Hello,

We build small assembly machines and need a pair of belt-driven linear slide modules for a new feeder: a short one and a long one, lying level. We need 200 pairs a year, at a middle price. The motors, switches, cables and guards are ours.

The strokes must be at least 100 and 200 mm, in overall lengths of no more than 430 and 550 mm. Each module may be 75 mm wide and 90 mm high. The shaft end or coupling may stand out a further 45 mm on one side. The pair may weigh 10 kg.

Each slide carries 12 kg and must reach 1.5 m/s within its stroke. Its mounting face also sees 650 N sideways or 845 N downward. Our geared motor gives up to 8.8 Nm at the shaft. The slide should return to a position within 0.2 mm. If it runs into its end at 1 m/s with the full load, nothing may break.

The hall is dry, but small screws get dropped, and they must not fall onto the bearings that the slide runs on. Our fitters must be able to oil the module without opening it, change a belt with the motor left on, and take our tooling's mounting face off without slackening the belt.

It has to fit these:
- Machine frame: M5 hammer nuts for 6 mm profile slots, free to slide along the module.
- Motor adapter: 55 mm spigot, four M5 screws on a 50 mm square, 8 mm of thread.
- Shaft end: 14 h6, 20 mm long, with a 5 x 5 key to DIN 6885. The short module comes with its half of a size 19 jaw coupling (40 mm, six-armed spider). On the long one we fit our own.
- Tooling: six M6 threads, two rows 45 mm apart, 45 mm pitch.

The maker is an ordinary builder of machine axes. It has machining, sheet metal, welding and assembly in house, and suppliers for castings, forgings, mouldings, profiles, grinding, coatings and standard drive parts.

Regards

## Design

## What the strokes and the motor ask

The short stroke sets the drive. With about 13 kg moving, speeding up over half of a 111 mm stroke and braking over the rest, 1.5 m/s needs 1.5² / 0.111 = 20 m/s², or about 265 N.

A pulley of 26 teeth at 5 mm pitch moves the slide 130 mm a turn, so its pitch radius is 20.7 mm. The motor's 8.8 Nm then gives 8.8 / 0.0207 = 425 N, against 5.5 Nm needed. At 1.5 m/s the pulley turns at about 690 rpm.

The side load sets the guide. The mounting face lies 79 mm above the base and about 52 mm above the balls: 650 N x 0.052 m = 34 Nm of roll.

## Choices that fix the layout

| Question | Taken | Weighed against | Why the other loses |
|---|---|---|---|
| Guide | One wide size 12 ball rail, two blocks | One block | It takes all 34 Nm of its 70 Nm, and the 425 N thrust, with the mounting face 25 mm above the belt, adds at least 11 Nm of pitch. Two blocks 48 mm apart turn that pitch into about 220 N each |
| | | Two narrow rails | Two seats must be milled parallel inside a 42 mm cavity |
| Closing the top | The belt itself | A separate cover strip | The strip must be led over or through the slide, with its own guides and wear |
| Tightening | At the slide, on the belt's ends | A sliding idler | An idler's adjuster bears both runs, 900 N against 450 N, and the two end housings stop being alike |
| Body | One extrusion | Milled from solid | The belt's return channel is 27 x 7 mm and up to 360 mm long, closed all round |

Body lengths of 250 and 360 mm follow. Buffers 15 mm long at each end and a 109 mm carriage leave 111 and 221 mm of stroke. Two 70 mm housings make 390 and 500 mm overall.

## Everything between two belt runs

The guide lies inside the belt loop, so the pulley's diameter must hold the whole stack:

- 2.6 mm from the return run's tooth roots to the channel's roof
- 6.5 mm of floor, which takes the rail's M4 threads
- 14 mm of rail and block
- 9.5 mm of carriage deck
- 7.6 mm of toothed plate under the belt

That is 40.2 mm, the outside diameter of the 26-tooth pulley. A smaller pulley would need a thinner stack.

The belt is 25 mm wide and runs under a 19 mm opening, with 3 mm under each lip. A neck 16.9 mm wide rises from the carriage between the belt's ends and carries the plate. At its weakest the neck is 21 x 16.9 mm. The side load, 21 mm higher, bends it to 650 x 21 / 1,000 mm³ = 14 MPa.

## Holding and tightening the belt

Each belt end lies on ten teeth of a plate in the belt's own form, and a steel bar squeezes it from above. An M4 screw closes this clamp. A second M4 draws it toward the middle, with 2 mm of take-up each way. An M5 through slots then bolts it to the deck. None of these screws passes through the carriage plate, so the plate comes off with the belt tight.

The belt is set to 450 N. At peak thrust the tight end may see 450 + 425 = 875 N, or 88 N a tooth. That is about all the teeth can bear by estimate, and the screw holes take a little away. The clamp's friction has to supply the margin, and must be worked out from its screws before release; if it falls short, more teeth must be clamped.

## Pulleys, shafts and housings

Each pulley sits on a 20 mm shaft between two sealed 6004 bearings, which share at most 875 + 450 = 1,325 N from the two belt runs: about 660 N each, against a static rating of 5 kN. The keyed 14 mm stub, taken as 11 mm across at its keyway, sees 8,800 / 261 mm³ = 34 MPa in torsion.

Both bearing seats are one 42 mm bore, cut from one side. The pulley's 44 mm flanges cannot pass it, so the pulley goes in through the window that the belt uses. One outer ring rests against a shoulder. The other has 0.15 mm of float before its circlip.

Two dowels locate each housing. Two studs, drawn in by cone-point set screws in the body's sides, pull it home. The tight belt presses the joint shut 27 mm from its nearer edge: 900 N x 0.027 m = 24 Nm, against the motor's 8.8 Nm.

## Running into the end

Two rubber buffers stand on a steel bar bolted to each end of the body, so a hit doesn't load the housing joint. By estimate, 12 kg at 1 m/s, with the motor no longer driving, squeezes them 7 mm at about 2.6 kN. The bar then sees 1,300 N x 15.5 mm / 84 mm³ = 240 MPa at its threaded holes, which S355 bears. A motor still driving adds 425 N x 7 mm = 3 J to the 6 J, and the slide itself 1 kg: the force must be worked out with both, and the bar thickened if it would yield. The plate reaches the housing only after 9.5 mm.

## Making 400 modules a year

| Piece | Material | Process and what it asks |
|---|---|---|
| Bodies | 6063-T6 | One extrusion die for both lengths; rail seat milled, ends drilled, anodised |
| Housings | 6063-T6 | Extruded bar with its V-grooves, sawn, milled, bored, anodised |
| Carriage, carriage plate | 6061-T6 | Milled, anodised |
| Toothed plates | 6061-T6 | Extruded across the belt, sawn to 25 mm, slotted, tapped |
| Belt clamps | C45 | Milled, blackened |
| Drive and idler shafts | C45 | Turned, keyways milled, seats ground, blackened |
| Pulleys | 6061-T6 | Toothed bar, sawn, turned, broached, anodised |
| Pulley flanges | Galvanised DX51D | Laser-cut, staked on |
| Jaw hub | 6061-T6 | Turned, jaws milled, broached, slit |
| Anchor studs | 11SMnPb30 | Turned, socket broached, blackened |
| Stop bars | S355 | Laser-cut, drilled, tapped, zinc plated |
| Wiper felts | Felt | Die-cut |

Bought parts are the rails and preloaded blocks, the AT5 belts with steel cords, bearings, circlips, keys, dowels, buffers, ball oilers and screws. There are no cables or hoses. The customer's switches can sit in the side slots.

## Assembly and service

1. Screw the rail into the body through the top opening, against its shoulder.
2. Run on the carriage with blocks, felt and toothed plates.
3. Bolt on the stop bars with their buffers.
4. Build each housing with its pulley and shaft, push it home and tighten the set screws.
5. Feed the belt in edgewise through the opening, and lead it round by turning the shaft.
6. Lower the clamps through the opening, close them on the belt, tension it, tighten the hold-down screws and fit the plate.
7. Fit the shaft's key and, on the short module, the jaw hub.

A belt change repeats steps 5 and 6 with the motor on. Oil goes through two 3 mm holes in the wall opposite the motor, which meet the carriage's oiler, one at each end of the stroke. The oiler feeds a felt on the rail.

## Check against the brief

| Target | Verdict |
|---|---|
| Strokes 100 and 200 mm | Met: 111 and 221 mm |
| Lengths 430 and 550 mm | Met: 390 and 500 mm |
| 75 wide, 90 high | Met: 66 and 79 mm |
| Shaft or coupling 45 mm out | Met: 39 mm with the hub, 22 mm bare |
| Pair within 10 kg | About 9 kg by estimate; to be weighed |
| 12 kg at 1.5 m/s | Met by calculation: 1.9 m/s on the short stroke at peak torque, before friction |
| 650 N sideways | Met by calculation for a push at the middle of the face: 17 of 70 Nm a block, 14 MPa in the neck, about 215 N on each loaded M3 block screw. Pushes at the end threads are to be tested |
| 845 N down | Met by calculation: 423 N a block with the load in the middle, about 1.2 kN on one block with it at an end thread, rated 3.92 kN, and at most 19 of 70 Nm of roll, as that thread lies 22.5 mm off centre |
| 8.8 Nm at the shaft | Shaft and housing joint met; belt clamps to be tested |
| Return within 0.2 mm | Not shown: 0.1 mm of play on each flank of the belt's teeth can use it all on reversing. To be tested from both sides; if it fails, the pulleys need closer gaps |
| Hit at 1 m/s | Open with the motor driving; to be tested |
| Dropped screws kept off the guide | Met for a straight fall: 25 mm belt under a 19 mm opening, plate over the gap. Not met for the smallest: 3.4 mm under a lip and 4 mm past the belt's edge let an M3 set screw through. The lips and the carriage's post must be redrawn to close that way, then tested |
| Oiling, plate removal | Met |
| Belt change with the motor on | Nothing but the plate and clamps comes off; threading the new belt round is to be tested |
| Frame, motor, shaft, tooling fits | Met: 6.2 mm slots; 55 mm recess, M5 x 8 on a 50 mm square; 14 h6 x 20 mm, 5 x 5 key; six M6 at 45 mm both ways |
| Middle price | Not costed; due before release |

These points also stay open:

- The belt teeth in the clamps have no margin without friction.
- The buffers are sized for 1 m/s with the motor off, not for the full 1.5 m/s, so the customer's limit switches must cut the drive and end a faster overrun. The customer has yet to confirm this.
- The belt closes the slot but doesn't seal it, and small debris can ride on its back toward a housing. A scraper ahead of each housing must be added.
- The gap between plate and housing closes to 9.5 mm at each end of the stroke and needs the customer's guard.

design.py (build123d, millimetres) builds the pieces and their assembly, and ends with product, the parts list, where each made piece names the folder of its shop programs. Its other words: bodies: what moves as one, the first standing still; joins: how the copies of a body hold; joints: a tree, each at 0 in the pose drawn; flexible: thin and springy; stops: copies that meet at the end of a range; couples: gears, screws, belts and cables; order: each copy with the way it comes from, and how far; show: about six seconds of the product at work; stands: false if it is held, hung or bolted down; mounted: what a wall, door or bench holds; set: formed after fitting; carries: the load of its use; yearly: how many are made in a year; spec: the ratings, loads, sizes and flows of such a product; tools: tool points with their payload. Part 1 of 2:

FILE: design.py
"""Two belt-driven linear slide modules of size 60: a short one with a jaw hub, a long one with a bare shaft."""

import math

from build123d import *


LEAD_IN = 0.5  # chamfer of seats, shaft ends and pilots
PITCH = {3: 0.5, 4: 0.7, 5: 0.8, 6: 1}  # metric coarse threads
CLEAR = {3: 3.4, 4: 4.5, 5: 5.5, 6: 6.6}  # ISO 273 clearance holes
COUNTERSINK = {4: 8.96}  # ISO 10642 head
SOCKET_HEAD = {3: (5.5, 2.5), 4: (7, 3), 5: (8.5, 4), 6: (10, 5)}  # ISO 4762 head and key
BUTTON_HEAD = {5: (9.5, 2.75, 3)}  # ISO 7380 head, its height and key

# The two modules
SHORT_L, LONG_L = 250, 360  # bodies
SHORT_AT, LONG_AT = 82.5, 97.5  # the carriage's middle from the drive housing
LONG_PLACE, LONG_TURN = (85, 154, 0), 3
DRIVE_TEETH_ON = (16, 2)  # each drive shaft's keys stand so many pulley teeth past the top

# Body
BODY_W, BODY_H, BODY_R = 60, 60, 1.5
OPENING_W, LIP_T = 19, 2  # the belt's edges run under the lips
CAVITY_W, CAVITY_FLOOR = 42, 23.5
THROAT_W, THROAT_Z = 33, (44, 50)  # the cavity narrows between these heights
RETURN_W, RETURN_Z, RETURN_R = 27, (8.5, 15.5), 2  # channel of the belt's return run, level with the housings' windows
VOID_Y, VOID_Z = (15.5, 22), (13.5, 21.5)
INNER_R = 0.8  # inside corners of the extrusion
SLOT_W, SLOT_LIP, SLOT_INNER_W, SLOT_DEPTH, SLOT_CHAMFER = 6.2, 1.6, 11, 6, 0.6  # 6 mm profile slot for M5 hammer nuts
SLOT_Z = (20, 50)
LINE_Z = 30  # fine groove along each side
GROOVE_W = 1.2  # square V, on the body and the housings
RAIL_Z, RAIL_PLAY, RAIL_SEAT_STOCK = 22, 0.3, 0.5  # the rail's seat is milled, and the rail lies against its front shoulder
OIL_Z, OIL_ACCESS_D = 42, 3  # holes in the rear wall that meet the oiler at each end of the stroke

# Joint of housing and body; the belt presses it shut, and the end stops do not load it
ANCHOR_Y, ANCHOR_Z = 18.5, 7
ANCHOR_D, ANCHOR_L, ANCHOR_PLAY, ANCHOR_PORT_D = 8, 20, 0.2, 7  # the studs only pull, the dowels locate
ANCHOR_THREAD, ANCHOR_THREAD_L, ANCHOR_NECK_D, ANCHOR_NECK_W, ANCHOR_KEY = 6, 10, 5, 2, 4
RELIEF_D, RELIEF_W, THREAD_LEAD = 4.6, 2, 0.8  # at the two ends of the stud's thread
LOCK_X, LOCK_THREAD, LOCK_L, LOCK_TIP_D = 13, 5, 8, 1.2  # cone-point set screws
LOCK_DRAW = 1  # the stud's groove lies this far short of the set screw, so that the cone draws the housing in
DOWEL_D, DOWEL_L, DOWEL_Y, DOWEL_Z, DOWEL_PORT_D = 4, 16, 20, 53, 3.2
DOWEL_GRIP, DOWEL_SLIP = 0.03, 0.03  # a dowel is pressed into one piece and slips into the other

# Housing
HOUSING_L, HOUSING_W, HOUSING_H, HOUSING_CORNER, HOUSING_EDGE = 70, 66, 70, 1.5, 0.8
HOUSING_GROOVES, HOUSING_GROOVE_PITCH = 4, 14  # on the top and the end; the same underneath
AXIS_Z = 33
RECESS_D, RECESS_DEPTH = 55, 2  # centres the motor's adapter
MOTOR_SQUARE, MOTOR_THREAD, MOTOR_DEPTH = 50, 5, 8  # on both sides
CHAMBER_D, CHAMBER_W, WINDOW_R = 50, 31, 5.5

# Bearings, ISO 15 size 6004, sealed, clearance C3, with DIN 471 and 472 circlips
BEARING_BORE, BEARING_D, BEARING_W, BEARING_INNER_D = 20, 42, 12, 27
SEAT_D = BEARING_D + 0.01  # H7: the outer rings stand still under their load, and slide in
SHOULDER_D, SHOULDER_T = 36, 2  # in the housing, behind the first bearing
END_FLOAT = 0.15  # between the second bearing and its circlip; shoulder and groove are cut in one set-up
BORE_CLIP_T, BORE_GROOVE_D, BORE_GROOVE_W = 1.75, 44.5, 1.85
SHAFT_CLIP_T, SHAFT_GROOVE_D, SHAFT_GROOVE_W = 1.2, 19, 1.3

# Belt and pulleys, AT5
BELT_PITCH, BELT_W, BELT_BACK, TOOTH_H, TOOTH_TIP, FLANK = 5, 25, 1.5, 1.2, 2.5, 25
GAP_FLOOR, GAP_DEPTH, TIP_R = 2.7, 1.1, 0.6  # a pulley's tooth gap, ISO 17396 AT5: the belt's teeth press on its floor, with 0.1 of play on each flank
BELT_GAP = 5 * BELT_PITCH  # between the belt's two ends
TEETH, PULLEY_D, PULLEY_FACE, PULLEY_L, PULLEY_BOSS_D = 26, 40.2, 26, 30, 27
PULLEY_BORE, PULLEY_RELIEF = 20.03, 0.2  # it slides onto its key with retaining compound; the relief lies round the shaft's shoulder and before the second bearing
FLANGE_D, FLANGE_T, SPIGOT_D, FLANGE_PLAY = 44, 1, 32, 0.3
BEAD_D, BEAD_H = 33.6, 0.35  # staked over each flange

# Shafts, with DIN 6885 keys: width, length, depth in the shaft, depth in the hub
SHAFT_L = 61
SHAFT_SHOULDER_D, SHAFT_SHOULDER_W = 24, 3  # the pulley stops on one side of it, the second bearing on the other
SHAFT_RELIEF_D = 19.6  # the grinding wheel's run-out on each side of the shoulder, as wide as a circlip's groove
COLLAR_D, STUB_D, STUB_L = 17, 14, 20
BEARING_GRIP, STUB_PLAY, KEY_GRIP = 0.01, 0.01, 0.03  # seats of bearings and pulley k5, stub h6, keyways P9
PULLEY_KEY, STUB_KEY = (6, 20, 3.5, 2.8), (5, 16, 3, 2.3)

# Jaw hub, for the spider of a size 19 jaw coupling, 40 x 66: six arms of 30 degrees on a ring 25.4 across
HUB_D, HUB_L, HUB_GAP = 40, 25, 2
JAWS, JAW_L, JAW_ANGLE, JAW_INNER_R = 3, 12, 30, 13
SLIT_W = 1.5
HUB_SCREW, HUB_SCREW_L, HUB_SCREW_OFFSET, HUB_SCREW_Z, HUB_SCREW_SEAT, HUB_COUNTERBORE = 5, 16, 13, 11, 6, 9

# End stops: a steel bar on each end of the body, with two buffers. The drive's stall force, 425 N, squeezes them by a sixth,
# and 12 kg at 1 m/s by 7 mm; the host's limit switches end a faster run
STOP_Z, STOP_L, STOP_H, STOP_T, STOP_R, STOP_PLAY = 37.5, 59, 18, 6, 3, 0.3
STOP_SCREW, STOP_SCREW_L, STOP_SCREW_Y = 4, 16, 25.5
BUFFER_D, BUFFER_H, BUFFER_Y, BUFFER_THREAD, BUFFER_STUD = 15, 15, 10, 4, 10

# Guide: a wide miniature ball rail of size 12 with two blocks, which bear 70 N m of roll each; 650 N across the plate asks 17 of each
RAIL_W, RAIL_H, RAIL_WAIST, RAIL_END_GAP = 24, 8.5, 22, 15
RAIL_PITCH, RAIL_END, RAIL_HEAD_D, RAIL_SINK, RAIL_SCREW, RAIL_SCREW_L = 40, 10, 8, 4.5, 4, 10
BLOCK_L, BLOCK_STEEL_L, BLOCK_W, BLOCK_H, BLOCK_GAP, BLOCK_PLAY = 46.1, 31.3, 40, 14, 3.4, 0.15
BLOCK_HOLES, BLOCK_SCREW, BLOCK_DEPTH, BLOCK_SCREW_L = (15, 28), 3, 3.6, 8
FELT_T, FELT_W, FELT_H, FELT_PRESS = 2, 38, 10.5, 0.3  # an oiled felt between the blocks
OILER_D, OILER_L, OILER_GRIP, OIL_WAY_D = 4, 5, 0.03, 2

# Carriage: a deck on the blocks, an apron at each end that meets the buffers, and a post between the belt's ends that carries the neck
CARRIAGE_L, CARRIAGE_W, DECK_Z, APRON_T, APRON_GAP = 109, 37, 45.5, 7, 0.7
BLOCK_SCREW_SEAT, BLOCK_COUNTERBORE = 41, 6.5
POST_W, POST_TOP, NECK_L, NECK_PLAY = 31, 57.4, 55, 0.1
UNDERCUT_X, UNDERCUT_TOP, UNDERCUT_R = 38, 58.4, 3
RIDGE_H, RIDGE_PLAY = 2, 0.3  # two ridges guide each toothed plate

# Belt clamps: a steel bar, put in through the body's opening, squeezes ten teeth into a plate of the belt's own tooth form
CLAMP_TEETH, BELT_SQUEEZE, NOSE_RISE = 10, 0.1, 4.5
CLAMP_X, CLAMP_W, CLAMP_T, CLAMP_TOP, LUG_X = (14, 60), 16, 3.5, 68.5, (38, 42)
CLAMP_SCREW, CLAMP_SCREW_L, CLAMP_SCREW_X = 4, 12, 32.5  # through the belt into the toothed plate
HOLD_SCREW, HOLD_SCREW_L, HOLD_SCREW_X = 5, 20, 50.5  # through slots in all three into the deck; it bolts the clamp down once the belt is taut
TAKE_UP = 2  # each way at each clamp, from where it stands with the belt at 450 N
TENSION_SCREW, TENSION_SCREW_L, TENSION_Z = 4, 20, 64.5

# Carriage plate
PLATE_L, PLATE_W, PLATE_T, PLATE_R, PLATE_GAP = 120, 66, 17, 3, 2
CHANNEL_W, CHANNEL_DEPTH = 17, 7
LOAD_PITCH, LOAD_THREAD, LOAD_DEPTH = 45, 6, 12  # threads for the load
PLATE_SCREW, PLATE_SCREW_L, PLATE_SCREW_X, PLATE_COUNTERBORE, PLATE_COUNTERBORE_DEPTH = 6, 14, 13, 11, 6.5
PLATE_DOWEL_L, PLATE_DOWEL_OUT = 12, 4

# What follows from these
SIDES = (-1, 1)
FEED = TEETH * BELT_PITCH
PITCH_R = FEED / (2 * math.pi)
BELT_LAND = AXIS_Z + PULLEY_D / 2
BELT_TOP = BELT_LAND + BELT_BACK
BEARING_OUT = PULLEY_L / 2 + BEARING_W
BORE_GROOVE_OUT = BEARING_OUT + END_FLOAT + BORE_CLIP_T
SHAFT_GROOVE_OUT = BEARING_OUT + SHAFT_GROOVE_W
SHAFT_SHOULDER_Z = (PULLEY_L / 2 - SHAFT_SHOULDER_W, PULLEY_L / 2)
HUB_BACK = HOUSING_W / 2 + HUB_GAP
STOP_HEAD_D, STOP_HEAD_DEPTH = SOCKET_HEAD[STOP_SCREW][0] + 2 * STOP_PLAY, STOP_T + STOP_SCREW + STOP_PLAY  # room in the housing for a stop screw's head
RAIL_SEAT_Y = (-RAIL_W / 2, RAIL_W / 2 + RAIL_PLAY)
BLOCK_X = (BLOCK_L + FELT_T) / 2
CARRIAGE_BOTTOM, APRON_Z = RAIL_Z + BLOCK_H, RAIL_Z + RAIL_H + APRON_GAP
PLATE_BOTTOM = BODY_H + PLATE_GAP
NECK_TOP = PLATE_BOTTOM + CHANNEL_DEPTH
GRIP_X, GRIP_L = BELT_GAP / 2, CLAMP_TEETH * BELT_PITCH
POST_L = BELT_GAP - 2 * TAKE_UP
CLAMP_BOTTOM = BELT_TOP - BELT_SQUEEZE
CLAMP_FACE = CLAMP_BOTTOM + CLAMP_T
END_AT = BUFFER_H + CARRIAGE_L / 2  # the carriage's middle from a housing, on the buffers
BLOCK_THREADS = [(i * BLOCK_HOLES[0] / 2, j * BLOCK_HOLES[1] / 2) for i in SIDES for j in SIDES]
BLOCK_SCREWS = [(end * BLOCK_X + x, y) for end in SIDES for x, y in BLOCK_THREADS]
LOAD_HOLES = [(i * LOAD_PITCH, j * LOAD_PITCH / 2) for j in (-1, 1) for i in (-1, 0, 1)]
MOTOR_HOLES = [(i * MOTOR_SQUARE / 2, j * MOTOR_SQUARE / 2) for i, j in ((-1, -1), (1, -1), (1, 1), (-1, 1))]

# Depths of the blind threads
ANCHOR_TAP = ANCHOR_THREAD_L + 1.5
STOP_TAP = STOP_SCREW_L - STOP_T + 1.5
HOLD_TAP = HOLD_SCREW_L - (CLAMP_FACE - DECK_Z) + 1
TENSION_TAP = TENSION_SCREW_L - (LUG_X[1] - NECK_L / 2) + TAKE_UP + 0.5
PLATE_TAP = NECK_TOP - UNDERCUT_TOP + 1

BASE = (Align.CENTER, Align.CENTER, Align.MIN)


def tap_drill(thread):
    return round(thread - PITCH[thread], 1)


def drilled_depth(thread, depth):
    """Full-diameter depth of the drilled hole under a thread of that depth."""
    return round(depth + 1.6 * PITCH[thread], 1)


def bore(at, along, d, depth, mouth=0.0, point=0):
    """Cuts a hole into the part being built: mouth is its lead-in, point the drill's angle if it ends in a cone."""
    with Locations(Plane(at, z_dir=along)):
        Cylinder(d / 2, depth, align=BASE, mode=Mode.SUBTRACT)
        if mouth:
            Cone(d / 2 + mouth, d / 2, mouth, align=BASE, mode=Mode.SUBTRACT)
        if point:
            with Locations((0, 0, depth)):
                Cone(d / 2, 0, d / 2 / math.tan(math.radians(point / 2)), align=BASE, mode=Mode.SUBTRACT)


def tapped(at, along, thread, depth, point=118):
    """Cuts a blind thread, with the drilled hole under it."""
    bore(at, along, tap_drill(thread), drilled_depth(thread, depth), point=point)
    bore(at, along, thread, depth)


def dowel_hole(at, along, d, depth):
    """Cuts a reamed hole for a dowel that goes in so far, with the drilled hole under it."""
    bore(at, along, DOWEL_D - 0.2, depth + 1.5, point=140)
    bore(at, along, d, depth + 0.5, mouth=LEAD_IN)


def countersunk(at, along, thread, depth):
    bore(at, along, CLEAR[thread], depth, mouth=(COUNTERSINK[thread] - CLEAR[thread]) / 2)


def socket_depth(key):
    return 0.75 * key


def hex_socket(at, along, key):
    """Cuts a broached socket, with its pilot hole and chip room."""
    bore(at, along, key, socket_depth(key) + 1, point=118)
    with BuildSketch(Plane(at, x_dir=(1, 0, 0), z_dir=along)) as hexagon:
        RegularPolygon(key / 2, 6, major_radius=False)
    extrude(hexagon.sketch, amount=socket_depth(key), mode=Mode.SUBTRACT)


def turned(outline):
    """Half section (radius, z) of a round piece, to be revolved about Z."""
    with BuildSketch(Plane.XZ) as half:
        Polygon(*outline, align=None)
    return half.sketch


def tooth_groove(width, depth, out):
    """One AT5 groove with a floor of that width, as (along the belt, depth), carried on to so far outside the land."""
    floor = width / 2
    mouth = floor + (depth + out) * math.tan(math.radians(FLANK))
    return [(-mouth, -out), (-floor, depth), (floor, depth), (mouth, -out)]


def hold_slot(x, bottom, top):
    """Cuts the slot that lets a belt clamp slide along its hold-down screw."""
    with BuildSketch(Plane.XY.offset(bottom)) as slot:
        with Locations((x, 0)):
            SlotCenterToCenter(2 * TAKE_UP, CLEAR[HOLD_SCREW])
    extrude(slot.sketch, amount=top - bottom, mode=Mode.SUBTRACT)


def rail_holes(length):
    """Along a body of that length."""
    count = int((length - 2 * (RAIL_END_GAP + RAIL_END)) // RAIL_PITCH) + 1
    return [length / 2 + (k - (count - 1) / 2) * RAIL_PITCH for k in range(count)]


def body_section():
    """The extrusion, seen along the travel: x across, y up."""
    with BuildSketch() as t_slot:
        with BuildLine():
            half = [(1, SLOT_W / 2 + SLOT_CHAMFER + 1), (-SLOT_CHAMFER, SLOT_W / 2), (-SLOT_LIP, SLOT_W / 2), (-SLOT_LIP, SLOT_INNER_W / 2), (-SLOT_DEPTH, SLOT_INNER_W / 2)]
            Polyline(*half, *[(u, -v) for u, v in half[::-1]], close=True)
        make_face()
        fillet(t_slot.vertices().filter_by(lambda v: abs(abs(v.Y) - SLOT_INNER_W / 2) < 1e-6), INNER_R)
    with BuildSketch() as cavity:
        seat = RAIL_W / 2 - RAIL_SEAT_STOCK
        half = [(seat, RAIL_Z + RAIL_SEAT_STOCK), (seat, CAVITY_FLOOR), (CAVITY_W / 2, CAVITY_FLOOR), (CAVITY_W / 2, THROAT_Z[0]), (THROAT_W / 2, THROAT_Z[1]),
                (THROAT_W / 2, BODY_H - LIP_T), (OPENING_W / 2, BODY_H - LIP_T), (OPENING_W / 2, BODY_H + 1)]
        Polygon(*half, *[(-u, v) for u, v in half[::-1]], align=None)
        fillet(cavity.vertices().filter_by(lambda v: v.Y < BODY_H and abs(abs(v.X) - seat) > 1e-6), INNER_R)
    with BuildSketch() as section:
        with Locations((0, BODY_H / 2)):
            RectangleRounded(BODY_W, BODY_H, BODY_R)
        add(cavity.sketch, mode=Mode.SUBTRACT)
        with Locations((0, sum(RETURN_Z) / 2)):
            RectangleRounded(RETURN_W, RETURN_Z[1] - RETURN_Z[0], RETURN_R, mode=Mode.SUBTRACT)
        with Locations(Location((0, 0), -90)):  # slot in the base
            add(t_slot.sketch, mode=Mode.SUBTRACT)
        for side in SIDES:
            with Locations(*[Location((side * BODY_W / 2, z), 90 - side * 90) for z in SLOT_Z]):
                add(t_slot.sketch, mode=Mode.SUBTRACT)
            with Locations((side * BODY_W / 2, LINE_Z)):
                Rectangle(GROOVE_W / math.sqrt(2), GROOVE_W / math.sqrt(2), rotation=45, mode=Mode.SUBTRACT)
            with Locations((side * sum(VOID_Y) / 2, sum(VOID_Z) / 2)):
                RectangleRounded(VOID_Y[1] - VOID_Y[0], VOID_Z[1] - VOID_Z[0], INNER_R, mode=Mode.SUBTRACT)
            for y, z, d in ((STOP_SCREW_Y, STOP_Z, tap_drill(STOP_SCREW)), (ANCHOR_Y, ANCHOR_Z, ANCHOR_PORT_D), (DOWEL_Y, DOWEL_Z, DOWEL_PORT_D)):
                with Locations((side * y, z)):
                    Circle(d / 2, mode=Mode.SUBTRACT)
    return section.sketch


def body(length):
    """Along +x from the drive end, the base on z = 0."""
    section = body_section()
    with BuildPart() as part:
        with BuildSketch(Plane.YZ):
            add(section)
        extrude(amount=length)
        with Locations((0, RAIL_SEAT_Y[0], RAIL_Z)):  # the rail's seat
            Box(length, RAIL_SEAT_Y[1] - RAIL_SEAT_Y[0], CAVITY_FLOOR - RAIL_Z, align=Align.MIN, mode=Mode.SUBTRACT)
        for x in rail_holes(length):
            bore((x, 0, RAIL_Z), (0, 0, -1), RAIL_SCREW, RAIL_Z - RETURN_Z[1])
        for end, way in ((0, 1), (length, -1)):
            for side in SIDES:
                bore((end, side * ANCHOR_Y, ANCHOR_Z), (way, 0, 0), ANCHOR_D, ANCHOR_L + 2, mouth=LEAD_IN)
                bore((end, side * DOWEL_Y, DOWEL_Z), (way, 0, 0), DOWEL_D + DOWEL_SLIP, DOWEL_L / 2 + 2, mouth=LEAD_IN)
                bore((end + way * LOCK_X, side * BODY_W / 2, ANCHOR_Z), (0, -side, 0), LOCK_THREAD, BODY_W / 2 - ANCHOR_Y)
                bore((end, side * STOP_SCREW_Y, STOP_Z), (way, 0, 0), STOP_SCREW, STOP_TAP)
            bore((end + way * END_AT, BODY_W / 2, OIL_Z), (0, -1, 0), OIL_ACCESS_D, BODY_W / 2)
    return part.part


def make_short_body():
    return body(SHORT_L)


def make_long_body():
    return body(LONG_L)


def housing_grooves():
    """Middles of the grooves on the top, bottom and end, as (x, z) from the pulley's axis."""
    row = [(k - (HOUSING_GROOVES - 1) / 2) * HOUSING_GROOVE_PITCH for k in range(HOUSING_GROOVES)]
    return [(u, z) for u in row for z in (-AXIS_Z, HOUSING_H - AXIS_Z)] + [(-HOUSING_L / 2, HOUSING_H / 2 - AXIS_Z + u) for u in row]


def make_housing():
    """The pulley's axis is y; the face toward the body looks along +x. Both bearings go in from -y."""
    face = HOUSING_L / 2
    with BuildPart() as part:
        with BuildSketch(Plane.XZ) as outline:
            with Locations((0, HOUSING_H / 2 - AXIS_Z)):
                Rectangle(HOUSING_L, HOUSING_H)
            chamfer(outline.vertices(), HOUSING_CORNER)
        extrude(amount=HOUSING_W / 2, both=True)
        sides = part.faces().sort_by(Axis.Y)
        chamfer(sides[0].edges() + sides[-1].edges(), HOUSING_EDGE)
        with BuildSketch(Plane.XZ):
            with Locations(*housing_grooves()):
                Rectangle(GROOVE_W / math.sqrt(2), GROOVE_W / math.sqrt(2), rotation=45)
        extrude(amount=HOUSING_W / 2, both=True, mode=Mode.SUBTRACT)
        for side in SIDES:  # motor faces
            inward = (0, -side, 0)
            bore((0, side * HOUSING_W / 2, 0), inward, RECESS_D, RECESS_DEPTH, mouth=LEAD_IN)
            for x, z in MOTOR_HOLES:
                tapped((x, side * HOUSING_W / 2, z), inward, MOTOR_THREAD, MOTOR_DEPTH, point=140)
        floor = HOUSING_W / 2 - RECESS_DEPTH
        bore((0, -floor, 0), (0, 1, 0), SEAT_D, floor + BEARING_OUT, mouth=LEAD_IN)  # both bearing seats, down to the shoulder
        bore((0, -BORE_GROOVE_OUT, 0), (0, 1, 0), BORE_GROOVE_D, BORE_GROOVE_W)
        bore((0, floor, 0), (0, -1, 0), BEARING_D, floor - BEARING_OUT - SHOULDER_T, mouth=LEAD_IN)
        bore((0, floor, 0), (0, -1, 0), SHOULDER_D, floor)
        bore((0, -CHAMBER_W / 2, 0), (0, 1, 0), CHAMBER_D, CHAMBER_W)
        with BuildSketch(Plane.YZ):  # window for pulley and belt
            RectangleRounded(CHAMBER_W, CHAMBER_D, WINDOW_R)
        extrude(amount=face, mode=Mode.SUBTRACT)
        with BuildSketch(Plane.YZ.offset(face)):  # room for the stop bar
            with Locations((0, STOP_Z - AXIS_Z)):
                RectangleRounded(STOP_L + 2 * STOP_PLAY, STOP_H + 2 * STOP_PLAY, STOP_R + STOP_PLAY)
        extrude(amount=-STOP_T - STOP_PLAY, mode=Mode.SUBTRACT)
        for side in SIDES:
            bore((face, side * STOP_SCREW_Y, STOP_Z - AXIS_Z), (-1, 0, 0), STOP_HEAD_D, STOP_HEAD_DEPTH)
            tapped((face, side * ANCHOR_Y, ANCHOR_Z - AXIS_Z), (-1, 0, 0), ANCHOR_THREAD, ANCHOR_TAP, point=140)
            dowel_hole((face, side * DOWEL_Y, DOWEL_Z - AXIS_Z), (-1, 0, 0), DOWEL_D - DOWEL_GRIP, DOWEL_L / 2)
    return part.part


def anchor_outline():
    """From the thread's tip to the outer end; the shoulder lies on z = 0."""
    r, t, neck = (ANCHOR_D - ANCHOR_PLAY) / 2, ANCHOR_THREAD / 2, ANCHOR_NECK_D / 2
    near, far = (LOCK_X - LOCK_DRAW + side * ANCHOR_NECK_W / 2 for side in SIDES)
    rise = r - neck
    return [(t - THREAD_LEAD, -ANCHOR_THREAD_L), (t, THREAD_LEAD - ANCHOR_THREAD_L), (t, -RELIEF_W), (RELIEF_D / 2, -RELIEF_W), (RELIEF_D / 2, 0), (r, 0),
            (r, near - rise), (neck, near), (neck, far), (r, far + rise), (r, ANCHOR_L - LEAD_IN), (r - LEAD_IN, ANCHOR_L)]


def make_anchor_stud():
    with BuildPart() as part:
        revolve(turned([(0, -ANCHOR_THREAD_L), *anchor_outline(), (0, ANCHOR_L)]), Axis.Z)
        hex_socket((0, 0, ANCHOR_L), (0, 0, -1), ANCHOR_KEY)
    return part.part


def make_stop_bar():
    with BuildPart() as part:
        with BuildSketch():
            RectangleRounded(STOP_L, STOP_H, STOP_R)
        extrude(amount=STOP_T)
        for side in SIDES:
            bore((side * BUFFER_Y, 0, 0), (0, 0, 1), BUFFER_THREAD, STOP_T)
            bore((side * STOP_SCREW_Y, 0, 0), (0, 0, 1), CLEAR[STOP_SCREW], STOP_T)
    return part.part


def pulley_section():
    """The toothed bar's section, with a tooth on +x."""
    r = PULLEY_D / 2
    with BuildSketch() as section:
        Circle(r)
        with PolarLocations(r, TEETH, start_angle=180 / TEETH):
            Polygon(*[(-depth, u) for u, depth in tooth_groove(GAP_FLOOR, GAP_DEPTH, 0.2)], align=None, mode=Mode.SUBTRACT)
        fillet(section.vertices().filter_by(lambda v: math.hypot(v.X, v.Y) > r - GAP_DEPTH / 2 and abs(v.Y) > 1e-6), TIP_R)
    return section.sketch


def hub_keyway(bore_d, key):
    """A through keyway toward +x."""
    with BuildSketch() as way:
        Rectangle(bore_d / 2 + key[3], key[0], align=(Align.MIN, Align.CENTER))
    return way.sketch


def pulley_end(staked, side):
    """Half section from the teeth to the boss on that side. Before staking, the bead's metal stands on the spigot's end."""
    seat, shoulder = PULLEY_FACE / 2 + FLANGE_T, PULLEY_FACE / 2 + FLANGE_T + BEAD_H
    if staked:
        rim = [(SPIGOT_D / 2, seat), (BEAD_D / 2, seat), (BEAD_D / 2, shoulder)]
    else:
        shoulder += BEAD_H * (BEAD_D**2 - SPIGOT_D**2) / (SPIGOT_D**2 - PULLEY_BOSS_D**2)
        rim = [(SPIGOT_D / 2, shoulder)]
    return [(SPIGOT_D / 2, PULLEY_FACE / 2), *rim, (PULLEY_BOSS_D / 2, shoulder), (PULLEY_BOSS_D / 2, PULLEY_L / 2 - PULLEY_RELIEF * (side > 0))]


def make_pulley(staked=True):
    """About z, the teeth centred on z = 0; the shaft goes in from +z."""
    rear, front = ([(r, side * z) for r, z in pulley_end(staked, side)] for side in SIDES)
    section = pulley_section()
    with BuildPart() as part:
        extrude(section, amount=PULLEY_FACE / 2, both=True)
        revolve(turned([(0, rear[-1][1]), *rear[::-1], *front, (0, front[-1][1])]), Axis.Z)
        bore((0, 0, SHAFT_SHOULDER_Z[0]), (0, 0, 1), SHAFT_SHOULDER_D + 2 * PULLEY_RELIEF, SHAFT_SHOULDER_W)
        bore((0, 0, SHAFT_SHOULDER_Z[0]), (0, 0, -1), PULLEY_BORE, PULLEY_L, mouth=LEAD_IN)
        bore((0, 0, -PULLEY_L / 2), (0, 0, 1), PULLEY_BORE, PULLEY_L / 2, mouth=LEAD_IN)
        extrude(hub_keyway(BEARING_BORE, PULLEY_KEY), amount=PULLEY_L / 2, both=True, mode=Mode.SUBTRACT)
    return part.part


def make_pulley_flange():
    with BuildPart() as part:
        with BuildSketch():
            Circle(FLANGE_D / 2)
            Circle((SPIGOT_D + FLANGE_PLAY) / 2, mode=Mode.SUBTRACT)
        extrude(amount=FLANGE_T)
    return part.part


def shaft(stub):
    """About z, the pulley's seat centred on z = 0, the keyways toward +x."""
    r, end, groove = (BEARING_BORE + BEARING_GRIP) / 2, SHAFT_L / 2, SHAFT_GROOVE_OUT - SHAFT_GROOVE_W
    half = [(r, groove), (SHAFT_GROOVE_D / 2, groove), (SHAFT_GROOVE_D / 2, SHAFT_GROOVE_OUT), (r, SHAFT_GROOVE_OUT), (r, end - LEAD_IN), (r - LEAD_IN, end)]
    s, tip = (STUB_D - STUB_PLAY) / 2, HUB_BACK + STUB_L
    front = [(COLLAR_D / 2, end), (COLLAR_D / 2, HUB_BACK), (s, HUB_BACK), (s, tip - LEAD_IN), (s - LEAD_IN, tip), (0, tip)] if stub else [(0, end)]
    low, high = SHAFT_SHOULDER_Z
    relief = [(r, SHAFT_GROOVE_W), (SHAFT_RELIEF_D / 2, SHAFT_GROOVE_W), (SHAFT_RELIEF_D / 2, 0), (SHAFT_SHOULDER_D / 2, 0)]
    shoulder = [(u, low - z) for u, z in relief] + [(u, high + z) for u, z in relief[::-1]]
    with BuildPart() as part:
        revolve(turned([(0, -end), *[(u, -z) for u, z in half[::-1]], *shoulder, *half, *front]), Axis.Z)
        for d, z, (width, length, depth, _) in [(BEARING_BORE, 0, PULLEY_KEY), (STUB_D, HUB_BACK + STUB_L / 2, STUB_KEY)][:1 + stub]:
            with BuildSketch(Plane.YZ.offset(d / 2 - depth)):
                with Locations((0, z)):
                    SlotOverall(length, width - KEY_GRIP, rotation=90)
            extrude(amount=depth + 1, mode=Mode.SUBTRACT)
    return part.part


def make_drive_shaft():
    return shaft(True)


def make_idler_shaft():
    return shaft(False)


def polar(r, degrees):
    return r * math.cos(math.radians(degrees)), r * math.sin(math.radians(degrees))


def jaw_section():
    """One jaw, on +x; it fills the gap between two of the spider's arms, and clears the spider's ring."""
    outer, inner = ([polar(r, side * JAW_ANGLE / 2) for side in SIDES] for r in (HUB_D / 2, JAW_INNER_R))
    with BuildSketch() as jaw:
        with BuildLine():
            ThreePointArc(outer[0], (HUB_D / 2, 0), outer[1])
            Line(outer[1], inner[1])
            ThreePointArc(inner[1], (JAW_INNER_R, 0), inner[0])
            Line(inner[0], outer[0])
        make_face()
    return jaw.sketch


def make_jaw_hub():
    """About z, its back on z = 0, the keyway toward +x and the slit toward -x."""
    jaw = jaw_section()
    with BuildPart() as part:
        Cylinder(HUB_D / 2, HUB_L, align=BASE)
        chamfer(part.edges().sort_by(Axis.Z)[0], LEAD_IN)
        with BuildSketch(Plane.XY.offset(HUB_L)):
            with PolarLocations(0, JAWS):
                add(jaw)
        extrude(amount=JAW_L)
        chamfer(part.edges().group_by(Axis.Z)[-1], LEAD_IN)
        bore((0, 0, 0), (0, 0, 1), STUB_D, HUB_L, mouth=LEAD_IN)
        extrude(hub_keyway(STUB_D, STUB_KEY), amount=HUB_L, mode=Mode.SUBTRACT)
        Box(HUB_D / 2, SLIT_W, HUB_L, align=(Align.MAX, Align.CENTER, Align.MIN), mode=Mode.SUBTRACT)
        bore((-HUB_SCREW_OFFSET, HUB_SCREW_SEAT, HUB_SCREW_Z), (0, 1, 0), HUB_COUNTERBORE, HUB_D / 2)
        bore((-HUB_SCREW_OFFSET, 0, HUB_SCREW_Z), (0, 1, 0), CLEAR[HUB_SCREW], HUB_D / 2)
        bore((-HUB_SCREW_OFFSET, 0, HUB_SCREW_Z), (0, -1, 0), HUB_SCREW, HUB_D / 2)
    return part.part


def make_carriage():
    """Centred on x and y, at its height in the body."""
    with BuildPart() as part:
        with Locations((0, 0, APRON_Z)):  # deck, post and neck
            for length, width, top in ((CARRIAGE_L, CARRIAGE_W, DECK_Z), (CARRIAGE_L, POST_W, DECK_Z + RIDGE_H), (NECK_L, POST_W, POST_TOP), (NECK_L, CHANNEL_W - NECK_PLAY, NECK_TOP)):
                Box(length, width, top - APRON_Z, align=BASE)
        chamfer(part.edges().group_by(Axis.Z)[-1], LEAD_IN)
        with Locations((0, 0, APRON_Z)):  # the blocks' seat, between the aprons
            Box(CARRIAGE_L - 2 * APRON_T, CARRIAGE_W, CARRIAGE_BOTTOM - APRON_Z, align=BASE, mode=Mode.SUBTRACT)
        with BuildSketch(Plane.XZ):  # the belt clamps reach in under the neck
            with Locations(*[(end * (POST_L / 2 + UNDERCUT_X) / 2, (DECK_Z + UNDERCUT_TOP) / 2) for end in SIDES]):
                RectangleRounded(UNDERCUT_X - POST_L / 2, UNDERCUT_TOP - DECK_Z, UNDERCUT_R)
        extrude(amount=CARRIAGE_W / 2, both=True, mode=Mode.SUBTRACT)
        for end in SIDES:
            with Locations((end * (NECK_L + CARRIAGE_L) / 4, 0, DECK_Z)):  # the toothed plate's bed
                Box((CARRIAGE_L - NECK_L) / 2, BELT_W + 2 * RIDGE_PLAY, RIDGE_H, align=BASE, mode=Mode.SUBTRACT)
            tapped((end * HOLD_SCREW_X, 0, DECK_Z), (0, 0, -1), HOLD_SCREW, HOLD_TAP, point=140)
            tapped((end * PLATE_SCREW_X, 0, NECK_TOP), (0, 0, -1), PLATE_SCREW, PLATE_TAP, point=140)
            tapped((end * NECK_L / 2, 0, TENSION_Z), (-end, 0, 0), TENSION_SCREW, TENSION_TAP)
        for x, y in BLOCK_SCREWS:
            bore((x, y, CARRIAGE_BOTTOM), (0, 0, 1), CLEAR[BLOCK_SCREW], BLOCK_SCREW_SEAT - CARRIAGE_BOTTOM)
            bore((x, y, BLOCK_SCREW_SEAT), (0, 0, 1), BLOCK_COUNTERBORE, POST_TOP - BLOCK_SCREW_SEAT)
        dowel_hole((0, 0, NECK_TOP), (0, 0, -1), DOWEL_D - DOWEL_GRIP, PLATE_DOWEL_L - PLATE_DOWEL_OUT)
        bore((0, CARRIAGE_W / 2, OIL_Z), (0, -1, 0), OILER_D - OILER_GRIP, OILER_L + 1, mouth=0.3, point=118)  # the oil's way to the felt
        bore((0, CARRIAGE_W / 2, OIL_Z), (0, -1, 0), OIL_WAY_D, CARRIAGE_W / 2 + 1, point=118)
        bore((0, 0, CARRIAGE_BOTTOM), (0, 0, 1), OIL_WAY_D, OIL_Z - CARRIAGE_BOTTOM, point=118)
    return part.part


def make_wiper_felt():
    """Its upper edge lies along x; its notch is cut a little into the rail that it presses on."""
    with BuildPart() as part:
        with BuildSketch():
            Rectangle(FELT_W, FELT_H, align=(Align.CENTER, Align.MAX))
            with Locations((0, RAIL_H - BLOCK_H - FELT_PRESS)):
                Rectangle(RAIL_W - 2 * FELT_PRESS, FELT_H, align=(Align.CENTER, Align.MAX), mode=Mode.SUBTRACT)
        extrude(amount=FELT_T)
    return part.part


def make_belt_clamp():
    """Along +x from the carriage's middle, at its height in the body: a bar on the belt's back, with a lug for the tension screw."""
    with BuildPart() as part:
        with Locations((sum(CLAMP_X) / 2, 0, CLAMP_BOTTOM)):
            Box(CLAMP_X[1] - CLAMP_X[0], CLAMP_W, CLAMP_T, align=BASE)
        chamfer(part.edges().group_by(Axis.Z)[0], LEAD_IN)
        with Locations((sum(LUG_X) / 2, 0, CLAMP_FACE)):
            Box(LUG_X[1] - LUG_X[0], CLAMP_W, CLAMP_TOP - CLAMP_FACE, align=BASE)
        bore((LUG_X[0], 0, TENSION_Z), (1, 0, 0), CLEAR[TENSION_SCREW], LUG_X[1] - LUG_X[0])
        countersunk((CLAMP_SCREW_X, 0, CLAMP_FACE), (0, 0, -1), CLAMP_SCREW, CLAMP_T)
        hold_slot(HOLD_SCREW_X, CLAMP_BOTTOM, CLAMP_FACE)
    return part.part


def toothed_section():
    """The toothed plate's extrusion: x from the carriage's middle, y up. Its tail clears the post's root, its nose the squeezed buffers."""
    nose = GRIP_X + GRIP_L
    with BuildSketch() as section:
        Polygon((GRIP_X, BELT_LAND), (GRIP_X, DECK_Z + UNDERCUT_R), (GRIP_X + UNDERCUT_R, DECK_Z), (CARRIAGE_L / 2, DECK_Z), (nose, DECK_Z + NOSE_RISE), (nose, BELT_LAND), align=None)
        with Locations(*[(GRIP_X + (k + 0.5) * BELT_PITCH, BELT_LAND) for k in range(CLAMP_TEETH)]):
            Polygon(*[(u, -depth) for u, depth in tooth_groove(TOOTH_TIP, TOOTH_H, 0.2)], align=None, mode=Mode.SUBTRACT)
    return section.sketch


def make_toothed_plate():
    """Along +x from the carriage's middle, at its height in the body."""
    section = toothed_section()
    with BuildPart() as part:
        with BuildSketch(Plane.XZ):
            add(section)
        extrude(amount=BELT_W / 2, both=True)
        bore((CLAMP_SCREW_X, 0, DECK_Z), (0, 0, 1), CLAMP_SCREW, BELT_LAND - DECK_Z)
        hold_slot(HOLD_SCREW_X, DECK_Z, BELT_LAND)
    return part.part


def make_carriage_plate():
    """Centred on x and y, its underside on z = 0."""
    with BuildPart() as part:
        with BuildSketch():
            RectangleRounded(PLATE_L, PLATE_W, PLATE_R)
        extrude(amount=PLATE_T)
        chamfer(part.edges().group_by(Axis.Z)[-1], LEAD_IN)
        Box(PLATE_L, CHANNEL_W, CHANNEL_DEPTH, align=BASE, mode=Mode.SUBTRACT)
        for x, y in LOAD_HOLES:
            tapped((x, y, PLATE_T), (0, 0, -1), LOAD_THREAD, LOAD_DEPTH, point=140)
        for end in SIDES:
            bore((end * PLATE_SCREW_X, 0, PLATE_T), (0, 0, -1), CLEAR[PLATE_SCREW], PLATE_T)
            bore((end * PLATE_SCREW_X, 0, PLATE_T), (0, 0, -1), PLATE_COUNTERBORE, PLATE_COUNTERBORE_DEPTH)
        dowel_hole((0, 0, CHANNEL_DEPTH), (0, 0, 1), DOWEL_D + DOWEL_SLIP, PLATE_DOWEL_OUT + 0.5)
    return part.part


# Bought parts


def belt(length, at):
    """In the module's frame, from the carriage round both pulleys and back. Each end is punched for its clamp's two screws."""
    left, right = -HOUSING_L / 2, length + HOUSING_L / 2
    run, wrap = right - left, FEED / 2

    def spot(s, r):
        """s along the pitch line from the top of the drive pulley, r from the pulleys' axes."""
        s %= 2 * (run + wrap)
        if s <= run:
            return left + s, AXIS_Z + r
        if s <= run + wrap:
            return right + r * math.sin((s - run) / PITCH_R), AXIS_Z + r * math.cos((s - run) / PITCH_R)
        if s <= 2 * run + wrap:
            return right - (s - run - wrap), AXIS_Z - r
        return left - r * math.sin((s - 2 * run - wrap) / PITCH_R), AXIS_Z - r * math.cos((s - 2 * run - wrap) / PITCH_R)

    land, back = PULLEY_D / 2, PULLEY_D / 2 + BELT_BACK
    root = TOOTH_TIP / 2 + TOOTH_H * math.tan(math.radians(FLANK))
    tooth = [(-root, land), (-TOOTH_TIP / 2, land - TOOTH_H), (TOOTH_TIP / 2, land - TOOTH_H), (root, land)]
    inside = [spot(at - left + GRIP_X + (k + 0.5) * BELT_PITCH + u, r) for k in range(belt_teeth(length)) for u, r in tooth]
    with BuildPart() as part:
        with BuildSketch(Plane.XZ):
            with BuildLine():
                Polyline((right, AXIS_Z + back), (at + GRIP_X, AXIS_Z + back), (at + GRIP_X, AXIS_Z + land), *inside,
                         (at - GRIP_X, AXIS_Z + land), (at - GRIP_X, AXIS_Z + back), (left, AXIS_Z + back))
                ThreePointArc((left, AXIS_Z + back), (left - back, AXIS_Z), (left, AXIS_Z - back))
                Line((left, AXIS_Z - back), (right, AXIS_Z - back))
                ThreePointArc((right, AXIS_Z - back), (right + back, AXIS_Z), (right, AXIS_Z + back))
            make_face()
        extrude(amount=BELT_W / 2, both=True)
        for end in SIDES:
            bore((at + end * CLAMP_SCREW_X, 0, DECK_Z), (0, 0, 1), CLEAR[CLAMP_SCREW], BELT_TOP - DECK_Z)
            hold_slot(at + end * HOLD_SCREW_X, DECK_Z, BELT_TOP)
    return part.part


def belt_teeth(length):
    return round((2 * (length + HOUSING_L) + FEED - BELT_GAP) / BELT_PITCH)


def make_short_belt():
    return belt(SHORT_L, SHORT_AT)


def make_long_belt():
    return belt(LONG_L, LONG_AT)


def rail_section(play):
    """With a ball track in each flank, grown by the play: x across, y up."""
    w, waist = RAIL_W / 2 + play, RAIL_WAIST / 2 + play
    half = [(w, -play), (w, 0.45 * RAIL_H), (waist, 0.58 * RAIL_H), (waist, 0.68 * RAIL_H), (w, 0.8 * RAIL_H), (w, 0.95 * RAIL_H + play), (w - 0.05 * RAIL_H, RAIL_H + play)]
    with BuildSketch() as section:
        Polygon(*half, *[(-u, v) for u, v in half[::-1]], align=None)
    return section.sketch


def rail(length):
    """For a body of that length, along +x from its drive end; the underside on z = 0."""
    section = rail_section(0)
    with BuildPart() as part:
        with BuildSketch(Plane.YZ.offset(RAIL_END_GAP)):
            add(section)
        extrude(amount=length - 2 * RAIL_END_GAP)
        with Locations(*[(x, 0, RAIL_H) for x in rail_holes(length)]):
            CounterBoreHole(CLEAR[RAIL_SCREW] / 2, RAIL_HEAD_D / 2, RAIL_SINK)
    return part.part


def make_short_rail():
    return rail(SHORT_L)


def make_long_rail():
    return rail(LONG_L)


def make_guide_block():
    """Centred on x and y, over a rail whose underside lies on z = 0."""
    section = rail_section(BLOCK_PLAY)
    with BuildPart() as part:
        with Locations((0, 0, BLOCK_GAP)):
            Box(BLOCK_STEEL_L, BLOCK_W, BLOCK_H - BLOCK_GAP, align=BASE)
            Box(BLOCK_L, BLOCK_W - 1, BLOCK_H - BLOCK_GAP - 0.5, align=BASE)  # end caps and seals
        with BuildSketch(Plane.YZ):
            add(section)
        extrude(amount=BLOCK_L / 2, both=True, mode=Mode.SUBTRACT)
        for x, y in BLOCK_THREADS:
            bore((x, y, BLOCK_H), (0, 0, -1), BLOCK_SCREW, BLOCK_DEPTH)
    return part.part


def inner_ring(outer, inner, width):
    with BuildPart() as part:
        Cylinder(outer / 2, width, align=BASE)
        bore((0, 0, 0), (0, 0, 1), inner, width, mouth=0.3)
        bore((0, 0, width), (0, 0, -1), inner, width, mouth=0.3)
    return part.part


def make_bearing_inner_ring():
    return inner_ring(BEARING_INNER_D, BEARING_BORE, BEARING_W)


def sealed_ring(inner, seal, width):
    """Inside of a bearing's outer ring, from top to bottom, with its sunk seals."""
    return [(seal / 2, width), (seal / 2, width - 0.3), (inner / 2 + 0.1, width - 0.3), (inner / 2 + 0.1, 0.3), (seal / 2, 0.3), (seal / 2, 0)]


def make_bearing_outer_ring():
    r = BEARING_D / 2
    with BuildPart() as part:
        revolve(turned([(r - 0.3, 0), (r, 0.3), (r, BEARING_W - 0.3), (r - 0.3, BEARING_W), *sealed_ring(BEARING_INNER_D, BEARING_D - 6, BEARING_W)]), Axis.Z)
    return part.part


def make_bore_circlip():
    lug, width, hole, gap, outer = 5.9, 4.1, 2.5, 7.1, BORE_GROOVE_D / 2
    reach, across = outer - lug + hole, gap / 2 + hole
    turn = math.asin(across / reach)
    with BuildPart() as part:
        with BuildSketch() as flat:
            Circle(outer + width)
            with Locations((0, -0.2 * width)):
                Circle(outer - 0.8 * width, mode=Mode.SUBTRACT)
            with Locations(Location((0, 0, 0), (0, 0, math.degrees(turn)))):
                with Locations((-gap / 4, -outer)):
                    Rectangle(2 * hole + gap / 2, 2 * lug)
            mirror(about=Plane.YZ)
            Circle(outer, mode=Mode.INTERSECT)
            Rectangle(gap, 2 * outer, align=(Align.CENTER, Align.MAX), mode=Mode.SUBTRACT)
            fillet(flat.vertices(), 0.2 * width)
            with Locations(*[(side * across, -reach * math.cos(turn)) for side in SIDES]):
                Circle(hole / 2, mode=Mode.SUBTRACT)
        extrude(amount=BORE_CLIP_T)
    return part.part


def make_shaft_circlip():
    lug, width, hole, gap, inner = 4, 2.6, 2, 3.6, SHAFT_GROOVE_D / 2
    across = (gap + lug) / 2
    with BuildPart() as part:
        with BuildSketch() as flat:
            with Locations((0, 0.2 * width)):
                Circle(inner + 0.8 * width)
            with Locations(*[(side * across, -0.6 * inner) for side in SIDES]):
                Rectangle(lug, inner + lug, align=(Align.CENTER, Align.MAX))
            Circle(inner + lug, mode=Mode.INTERSECT)
            Circle(inner, mode=Mode.SUBTRACT)
            Rectangle(gap, inner + 2 * lug, align=(Align.CENTER, Align.MAX), mode=Mode.SUBTRACT)
            fillet(flat.vertices(), 0.15 * width)
            with Locations(*[(side * across, -math.sqrt((inner + lug - hole) ** 2 - across**2)) for side in SIDES]):
                Circle(hole / 2, mode=Mode.SUBTRACT)
        extrude(amount=SHAFT_CLIP_T)
    return part.part


def parallel_key(key):
    with BuildPart() as part:
        with BuildSketch():
            SlotOverall(key[1], key[0])
        extrude(amount=key[0])
        chamfer(part.edges().group_by(Axis.Z)[0] + part.edges().group_by(Axis.Z)[-1], 0.3)
    return part.part


def key_socket(z, key, depth):
    with BuildSketch(Plane.XY.offset(z)) as hexagon:
        RegularPolygon(key / 2, 6, major_radius=False)
    extrude(hexagon.sketch, amount=-depth, mode=Mode.SUBTRACT)


def cap_screw(thread, length):
    (head, key), r, c = SOCKET_HEAD[thread], thread / 2, 0.1 * thread
    with BuildPart() as part:
        revolve(turned([(0, -length), (r - c, -length), (r, c - length), (r, 0), (head / 2, 0), (head / 2, thread - c), (head / 2 - c, thread), (0, thread)]), Axis.Z)
        key_socket(thread, key, 0.55 * thread)
    return part.part


def countersunk_screw(thread, length):
    head, r, c = COUNTERSINK[thread] / 2, thread / 2, 0.1 * thread
    with BuildPart() as part:
        revolve(turned([(0, -length), (r - c, -length), (r, c - length), (r, r - head), (head, 0), (0, 0)]), Axis.Z)
        key_socket(0, r + 0.5, 0.44 * thread)
    return part.part


def button_screw(thread, length):
    (head, high, key), r, c = BUTTON_HEAD[thread], thread / 2, 0.1 * thread
    with BuildPart() as part:
        with BuildSketch(Plane.XZ):
            with BuildLine():
                Polyline((0.2 * head, high), (0, high), (0, -length), (r - c, -length), (r, c - length), (r, 0), (head / 2, 0), (head / 2, 0.15 * high))
                RadiusArc((head / 2, 0.15 * high), (0.2 * head, high), -0.6 * head)
            make_face()
        revolve(axis=Axis.Z)
        key_socket(high, key, 0.7 * high)
    return part.part


def make_lock_screw():
    r, tip = LOCK_THREAD / 2, LOCK_TIP_D / 2
    with BuildPart() as part:
        revolve(turned([(0, -LOCK_L), (tip, -LOCK_L), (r, r - tip - LOCK_L), (r, 0), (0, 0)]), Axis.Z)
        key_socket(0, r, 3)
    return part.part


def dowel(d, length):
    with BuildPart() as part:
        Cylinder(d / 2, length, align=BASE)
        chamfer(part.edges().filter_by(GeomType.CIRCLE), LEAD_IN)
    return part.part


def make_buffer():
    with BuildPart() as part:
        Cylinder(BUFFER_D / 2, BUFFER_H, align=BASE)
        fillet(part.edges().sort_by(Axis.Z)[-1], 1)
        Cylinder(BUFFER_THREAD / 2, BUFFER_STUD, align=(Align.CENTER, Align.CENTER, Align.MAX))
    return part.part


def make_oiler():
    """Its mouth is on z = 0."""
    with BuildPart() as part:
        Cylinder(OILER_D / 2, OILER_L, align=BASE)
        chamfer(part.edges().sort_by(Axis.Z)[-1], 0.3)
        bore((0, 0, 0), (0, 0, 1), OIL_WAY_D, 0.3, point=118)
    return part.part


def facing(at, way, x=(0, 0, 1)):
    """The place whose z looks that way."""
    return Plane(at, x_dir=x, z_dir=way).location

MODULES = [("short", Location(), SHORT_L, SHORT_AT), ("long", Location(LONG_PLACE, (0, 0, LONG_TURN)), LONG_L, LONG_AT)]
FRAMES = [frame for _, frame, _, _ in MODULES]
CARRIAGES = [frame * Pos(at, 0, 0) for _, frame, _, at in MODULES]
HOUSINGS = [frame * place for _, frame, length, _ in MODULES for place in (Pos(-HOUSING_L / 2, 0, AXIS_Z), Pos(length + HOUSING_L / 2, 0, AXIS_Z) * Rot(0, 0, 180))]
AXLES = [housing * Rot(90, 0, 0) for housing in HOUSINGS]
SHAFTS = [axle * Rot(0, 0, 90 + on * 360 / TEETH) for axle, on in zip(AXLES, (DRIVE_TEETH_ON[0], 0, DRIVE_TEETH_ON[1], 0))]
SEATS = [axle * turn for axle in AXLES for turn in (Rot(0, 0, 0), Rot(0, 180, 0))]
FACES = [housing * Pos(HOUSING_L / 2, 0, -AXIS_Z) for housing in HOUSINGS]
STOP_BARS = [face * facing((0, 0, STOP_Z), (1, 0, 0), (0, 1, 0)) for face in FACES]
CLAMPS = [carriage * Rot(0, 0, turn) for carriage in CARRIAGES for turn in (180, 0)]
LOCK_TIP_Y = ANCHOR_Y + ANCHOR_NECK_D / 2 + LOCK_TIP_D / 2 + LOCK_DRAW - ANCHOR_NECK_W / 2  # where the cone meets the groove's flank

if __name__ == "__main__":
    housing, anchor, stop_bar, pulley, flange = make_housing(), make_anchor_stud(), make_stop_bar(), make_pulley(), make_pulley_flange()
    drive_shaft, idler_shaft, carriage, plate = make_drive_shaft(), make_idler_shaft(), make_carriage(), make_carriage_plate()
    block, felt, clamp, toothed_plate = make_guide_block(), make_wiper_felt(), make_belt_clamp(), make_toothed_plate()
    inner, outer = make_bearing_inner_ring(), make_bearing_outer_ring()
    bore_clip, shaft_clip, pulley_key, stub_key = make_bore_circlip(), make_shaft_circlip(), parallel_key(PULLEY_KEY), parallel_key(STUB_KEY)
    buffer, oiler, lock_screw = make_buffer(), make_oiler(), make_lock_screw()
    housing_dowel, plate_dowel = dowel(DOWEL_D, DOWEL_L), dowel(DOWEL_D, PLATE_DOWEL_L)
    stop_screw, rail_screw, block_screw = cap_screw(STOP_SCREW, STOP_SCREW_L), cap_screw(RAIL_SCREW, RAIL_SCREW_L), cap_screw(BLOCK_SCREW, BLOCK_SCREW_L)
    clamp_screw, hold_screw = countersunk_screw(CLAMP_SCREW, CLAMP_SCREW_L), button_screw(HOLD_SCREW, HOLD_SCREW_L)
    tension_screw, plate_screw = cap_screw(TENSION_SCREW, TENSION_SCREW_L), cap_screw(PLATE_SCREW, PLATE_SCREW_L)
    hub_place = SHAFTS[0] * Pos(0, 0, HUB_BACK)
    assembly = Compound(children=[
        FRAMES[0] * make_short_body(),  # Short body-1
        FRAMES[1] * make_long_body(),  # Long body-1
        FRAMES[0] * Pos(0, 0, RAIL_Z) * make_short_rail(),  # Short rail-1
        FRAMES[1] * Pos(0, 0, RAIL_Z) * make_long_rail(),  # Long rail-1
        *[frame * Pos(x, 0, RAIL_Z + RAIL_H - RAIL_SINK) * rail_screw for _, frame, length, _ in MODULES for x in rail_holes(length)],  # Rail screw
        FRAMES[0] * make_short_belt(),  # Short belt-1
        FRAMES[1] * make_long_belt(),  # Long belt-1
        *[place * housing for place in HOUSINGS],  # Housing
        *[face * facing((0, side * ANCHOR_Y, ANCHOR_Z), (1, 0, 0)) * anchor for face in FACES for side in SIDES],  # Anchor stud
        *[face * facing((LOCK_X, side * (LOCK_TIP_Y + LOCK_L), ANCHOR_Z), (0, side, 0)) * lock_screw for face in FACES for side in SIDES],  # Lock screw
        *[face * facing((-DOWEL_L / 2, side * DOWEL_Y, DOWEL_Z), (1, 0, 0)) * housing_dowel for face in FACES for side in SIDES],  # Housing dowel
        *[place * Pos(0, 0, -STOP_T) * stop_bar for place in STOP_BARS],  # Stop bar
        *[place * facing((side * STOP_SCREW_Y, 0, -STOP_T), (0, 0, -1), (1, 0, 0)) * stop_screw for place in STOP_BARS for side in SIDES],  # Stop screw
        *[place * Pos(side * BUFFER_Y, 0, 0) * buffer for place in STOP_BARS for side in SIDES],  # Buffer
        *[place * pulley for place in SHAFTS],  # Pulley
        *[place * Pos(0, 0, z) * flange for place in SHAFTS for z in (PULLEY_FACE / 2, -PULLEY_FACE / 2 - FLANGE_T)],  # Pulley flange
        *[place * drive_shaft for place in SHAFTS[0::2]],  # Drive shaft
        *[place * idler_shaft for place in SHAFTS[1::2]],  # Idler shaft
        *[place * facing((BEARING_BORE / 2 - PULLEY_KEY[2], 0, 0), (1, 0, 0)) * pulley_key for place in SHAFTS],  # Pulley key
        *[place * facing((STUB_D / 2 - STUB_KEY[2], 0, HUB_BACK + STUB_L / 2), (1, 0, 0)) * stub_key for place in SHAFTS[0::2]],  # Stub key
        *[seat * Pos(0, 0, PULLEY_L / 2) * inner for seat in SEATS],  # Bearing inner ring
        *[seat * Pos(0, 0, PULLEY_L / 2) * outer for seat in SEATS],  # Bearing outer ring
        *[axle * Pos(0, 0, BORE_GROOVE_OUT - BORE_CLIP_T) * bore_clip for axle in AXLES],  # Bore circlip
        *[seat * Pos(0, 0, BEARING_OUT) * shaft_clip for seat in SEATS],  # Shaft circlip
        hub_place * make_jaw_hub(),  # Jaw hub-1
        hub_place * facing((-HUB_SCREW_OFFSET, HUB_SCREW_SEAT, HUB_SCREW_Z), (0, 1, 0)) * cap_screw(HUB_SCREW, HUB_SCREW_L),  # Hub screw-1
        *[place * carriage for place in CARRIAGES],  # Carriage
        *[place * Pos(end * BLOCK_X, 0, RAIL_Z) * block for place in CARRIAGES for end in SIDES],  # Guide block
        *[place * Pos(x, y, BLOCK_SCREW_SEAT) * block_screw for place in CARRIAGES for x, y in BLOCK_SCREWS],  # Block screw
        *[place * facing((-FELT_T / 2, 0, CARRIAGE_BOTTOM), (1, 0, 0), (0, 1, 0)) * felt for place in CARRIAGES],  # Wiper felt
        *[place * facing((0, CARRIAGE_W / 2, OIL_Z), (0, -1, 0)) * oiler for place in CARRIAGES],  # Oiler
        *[place * toothed_plate for place in CLAMPS],  # Toothed plate
        *[place * clamp for place in CLAMPS],  # Belt clamp
        *[place * Pos(CLAMP_SCREW_X, 0, CLAMP_FACE) * clamp_screw for place in CLAMPS],  # Clamp screw
        *[place * Pos(HOLD_SCREW_X, 0, CLAMP_FACE) * hold_screw for place in CLAMPS],  # Hold-down screw
        *[place * facing((LUG_X[1], 0, TENSION_Z), (1, 0, 0)) * tension_screw for place in CLAMPS],  # Tension screw
        *[place * Pos(0, 0, NECK_TOP + PLATE_DOWEL_OUT - PLATE_DOWEL_L) * plate_dowel for place in CARRIAGES],  # Plate dowel
        *[place * Pos(0, 0, PLATE_BOTTOM) * plate for place in CARRIAGES],  # Carriage plate
        *[place * Pos(end * PLATE_SCREW_X, 0, PLATE_BOTTOM + PLATE_T - PLATE_COUNTERBORE_DEPTH) * plate_screw for place in CARRIAGES for end in SIDES],  # Plate screw
    ])


def of(piece, each, k):
    """The copies of a piece that belong to the k-th module, housing or clamp, which has so many each."""
    return [f"{piece}-{k * each + n + 1}" for n in range(each)]


def point(place, *at):
    return [round(v, 4) for v in (place * Pos(*at)).position]


def way(place, *along):
    return [round(v, 6) for v in (place * Pos(*along)).position - place.position]


def put(copies, place, along, travel):
    return {"put": copies, "from": way(place, *along), "travel": travel}


def lowered(copy, place, out):
    """It comes down through the body's opening, so far outside its place, and slides in along the belt."""
    return {"put": [copy], "path": [way(place, out, 0, 0), way(place, 0, 0, 25)]}


def shaft_of(h):
    return f"{'Idler' if h % 2 else 'Drive'} shaft-{h // 2 + 1}"


def bearing(n):
    return [f"Bearing inner ring-{n}", f"Bearing outer ring-{n}"]


def housing_steps(h):
    """A housing with its pulley, bearings and studs. The first bearing slides down to the housing's shoulder, and the second is pressed up to the shaft's.
    The shaft then slides through the pulley, which is held through the window, and is pressed into the first, borne on its inner ring, until the pulley stops it."""
    housing, axle, flanges, first, second = HOUSINGS[h], AXLES[h], of("Pulley flange", 2, h), 2 * h + 2, 2 * h + 1
    front, rear = (0, 0, 1), (0, 0, -1)
    return [{"put": [f"Housing-{h + 1}"]}, put(bearing(first), axle, front, 65),
            {"group": f"pulley {h + 1}", "steps": [{"put": [f"Pulley-{h + 1}"]}, put(flanges[:1], axle, front, 10), put(flanges[1:], axle, rear, 10)]},
            put([f"@pulley {h + 1}"], housing, (1, 0, 0), 65),
            {"group": f"shaft {h + 1}", "steps": [{"put": [shaft_of(h)]}, put(bearing(second), axle, front, 45), put([f"Shaft circlip-{second}"], axle, front, 35),
                                                  put([f"Pulley key-{h + 1}"], SHAFTS[h], (1, 0, 0), 10)]},
            put([f"@shaft {h + 1}"], axle, front, 70), put([f"Shaft circlip-{first}"], axle, rear, 15), put([f"Bore circlip-{h + 1}"], axle, front, 35),
            put(of("Anchor stud", 2, h), housing, (1, 0, 0), 20), put(of("Housing dowel", 2, h), housing, (1, 0, 0), 20)]
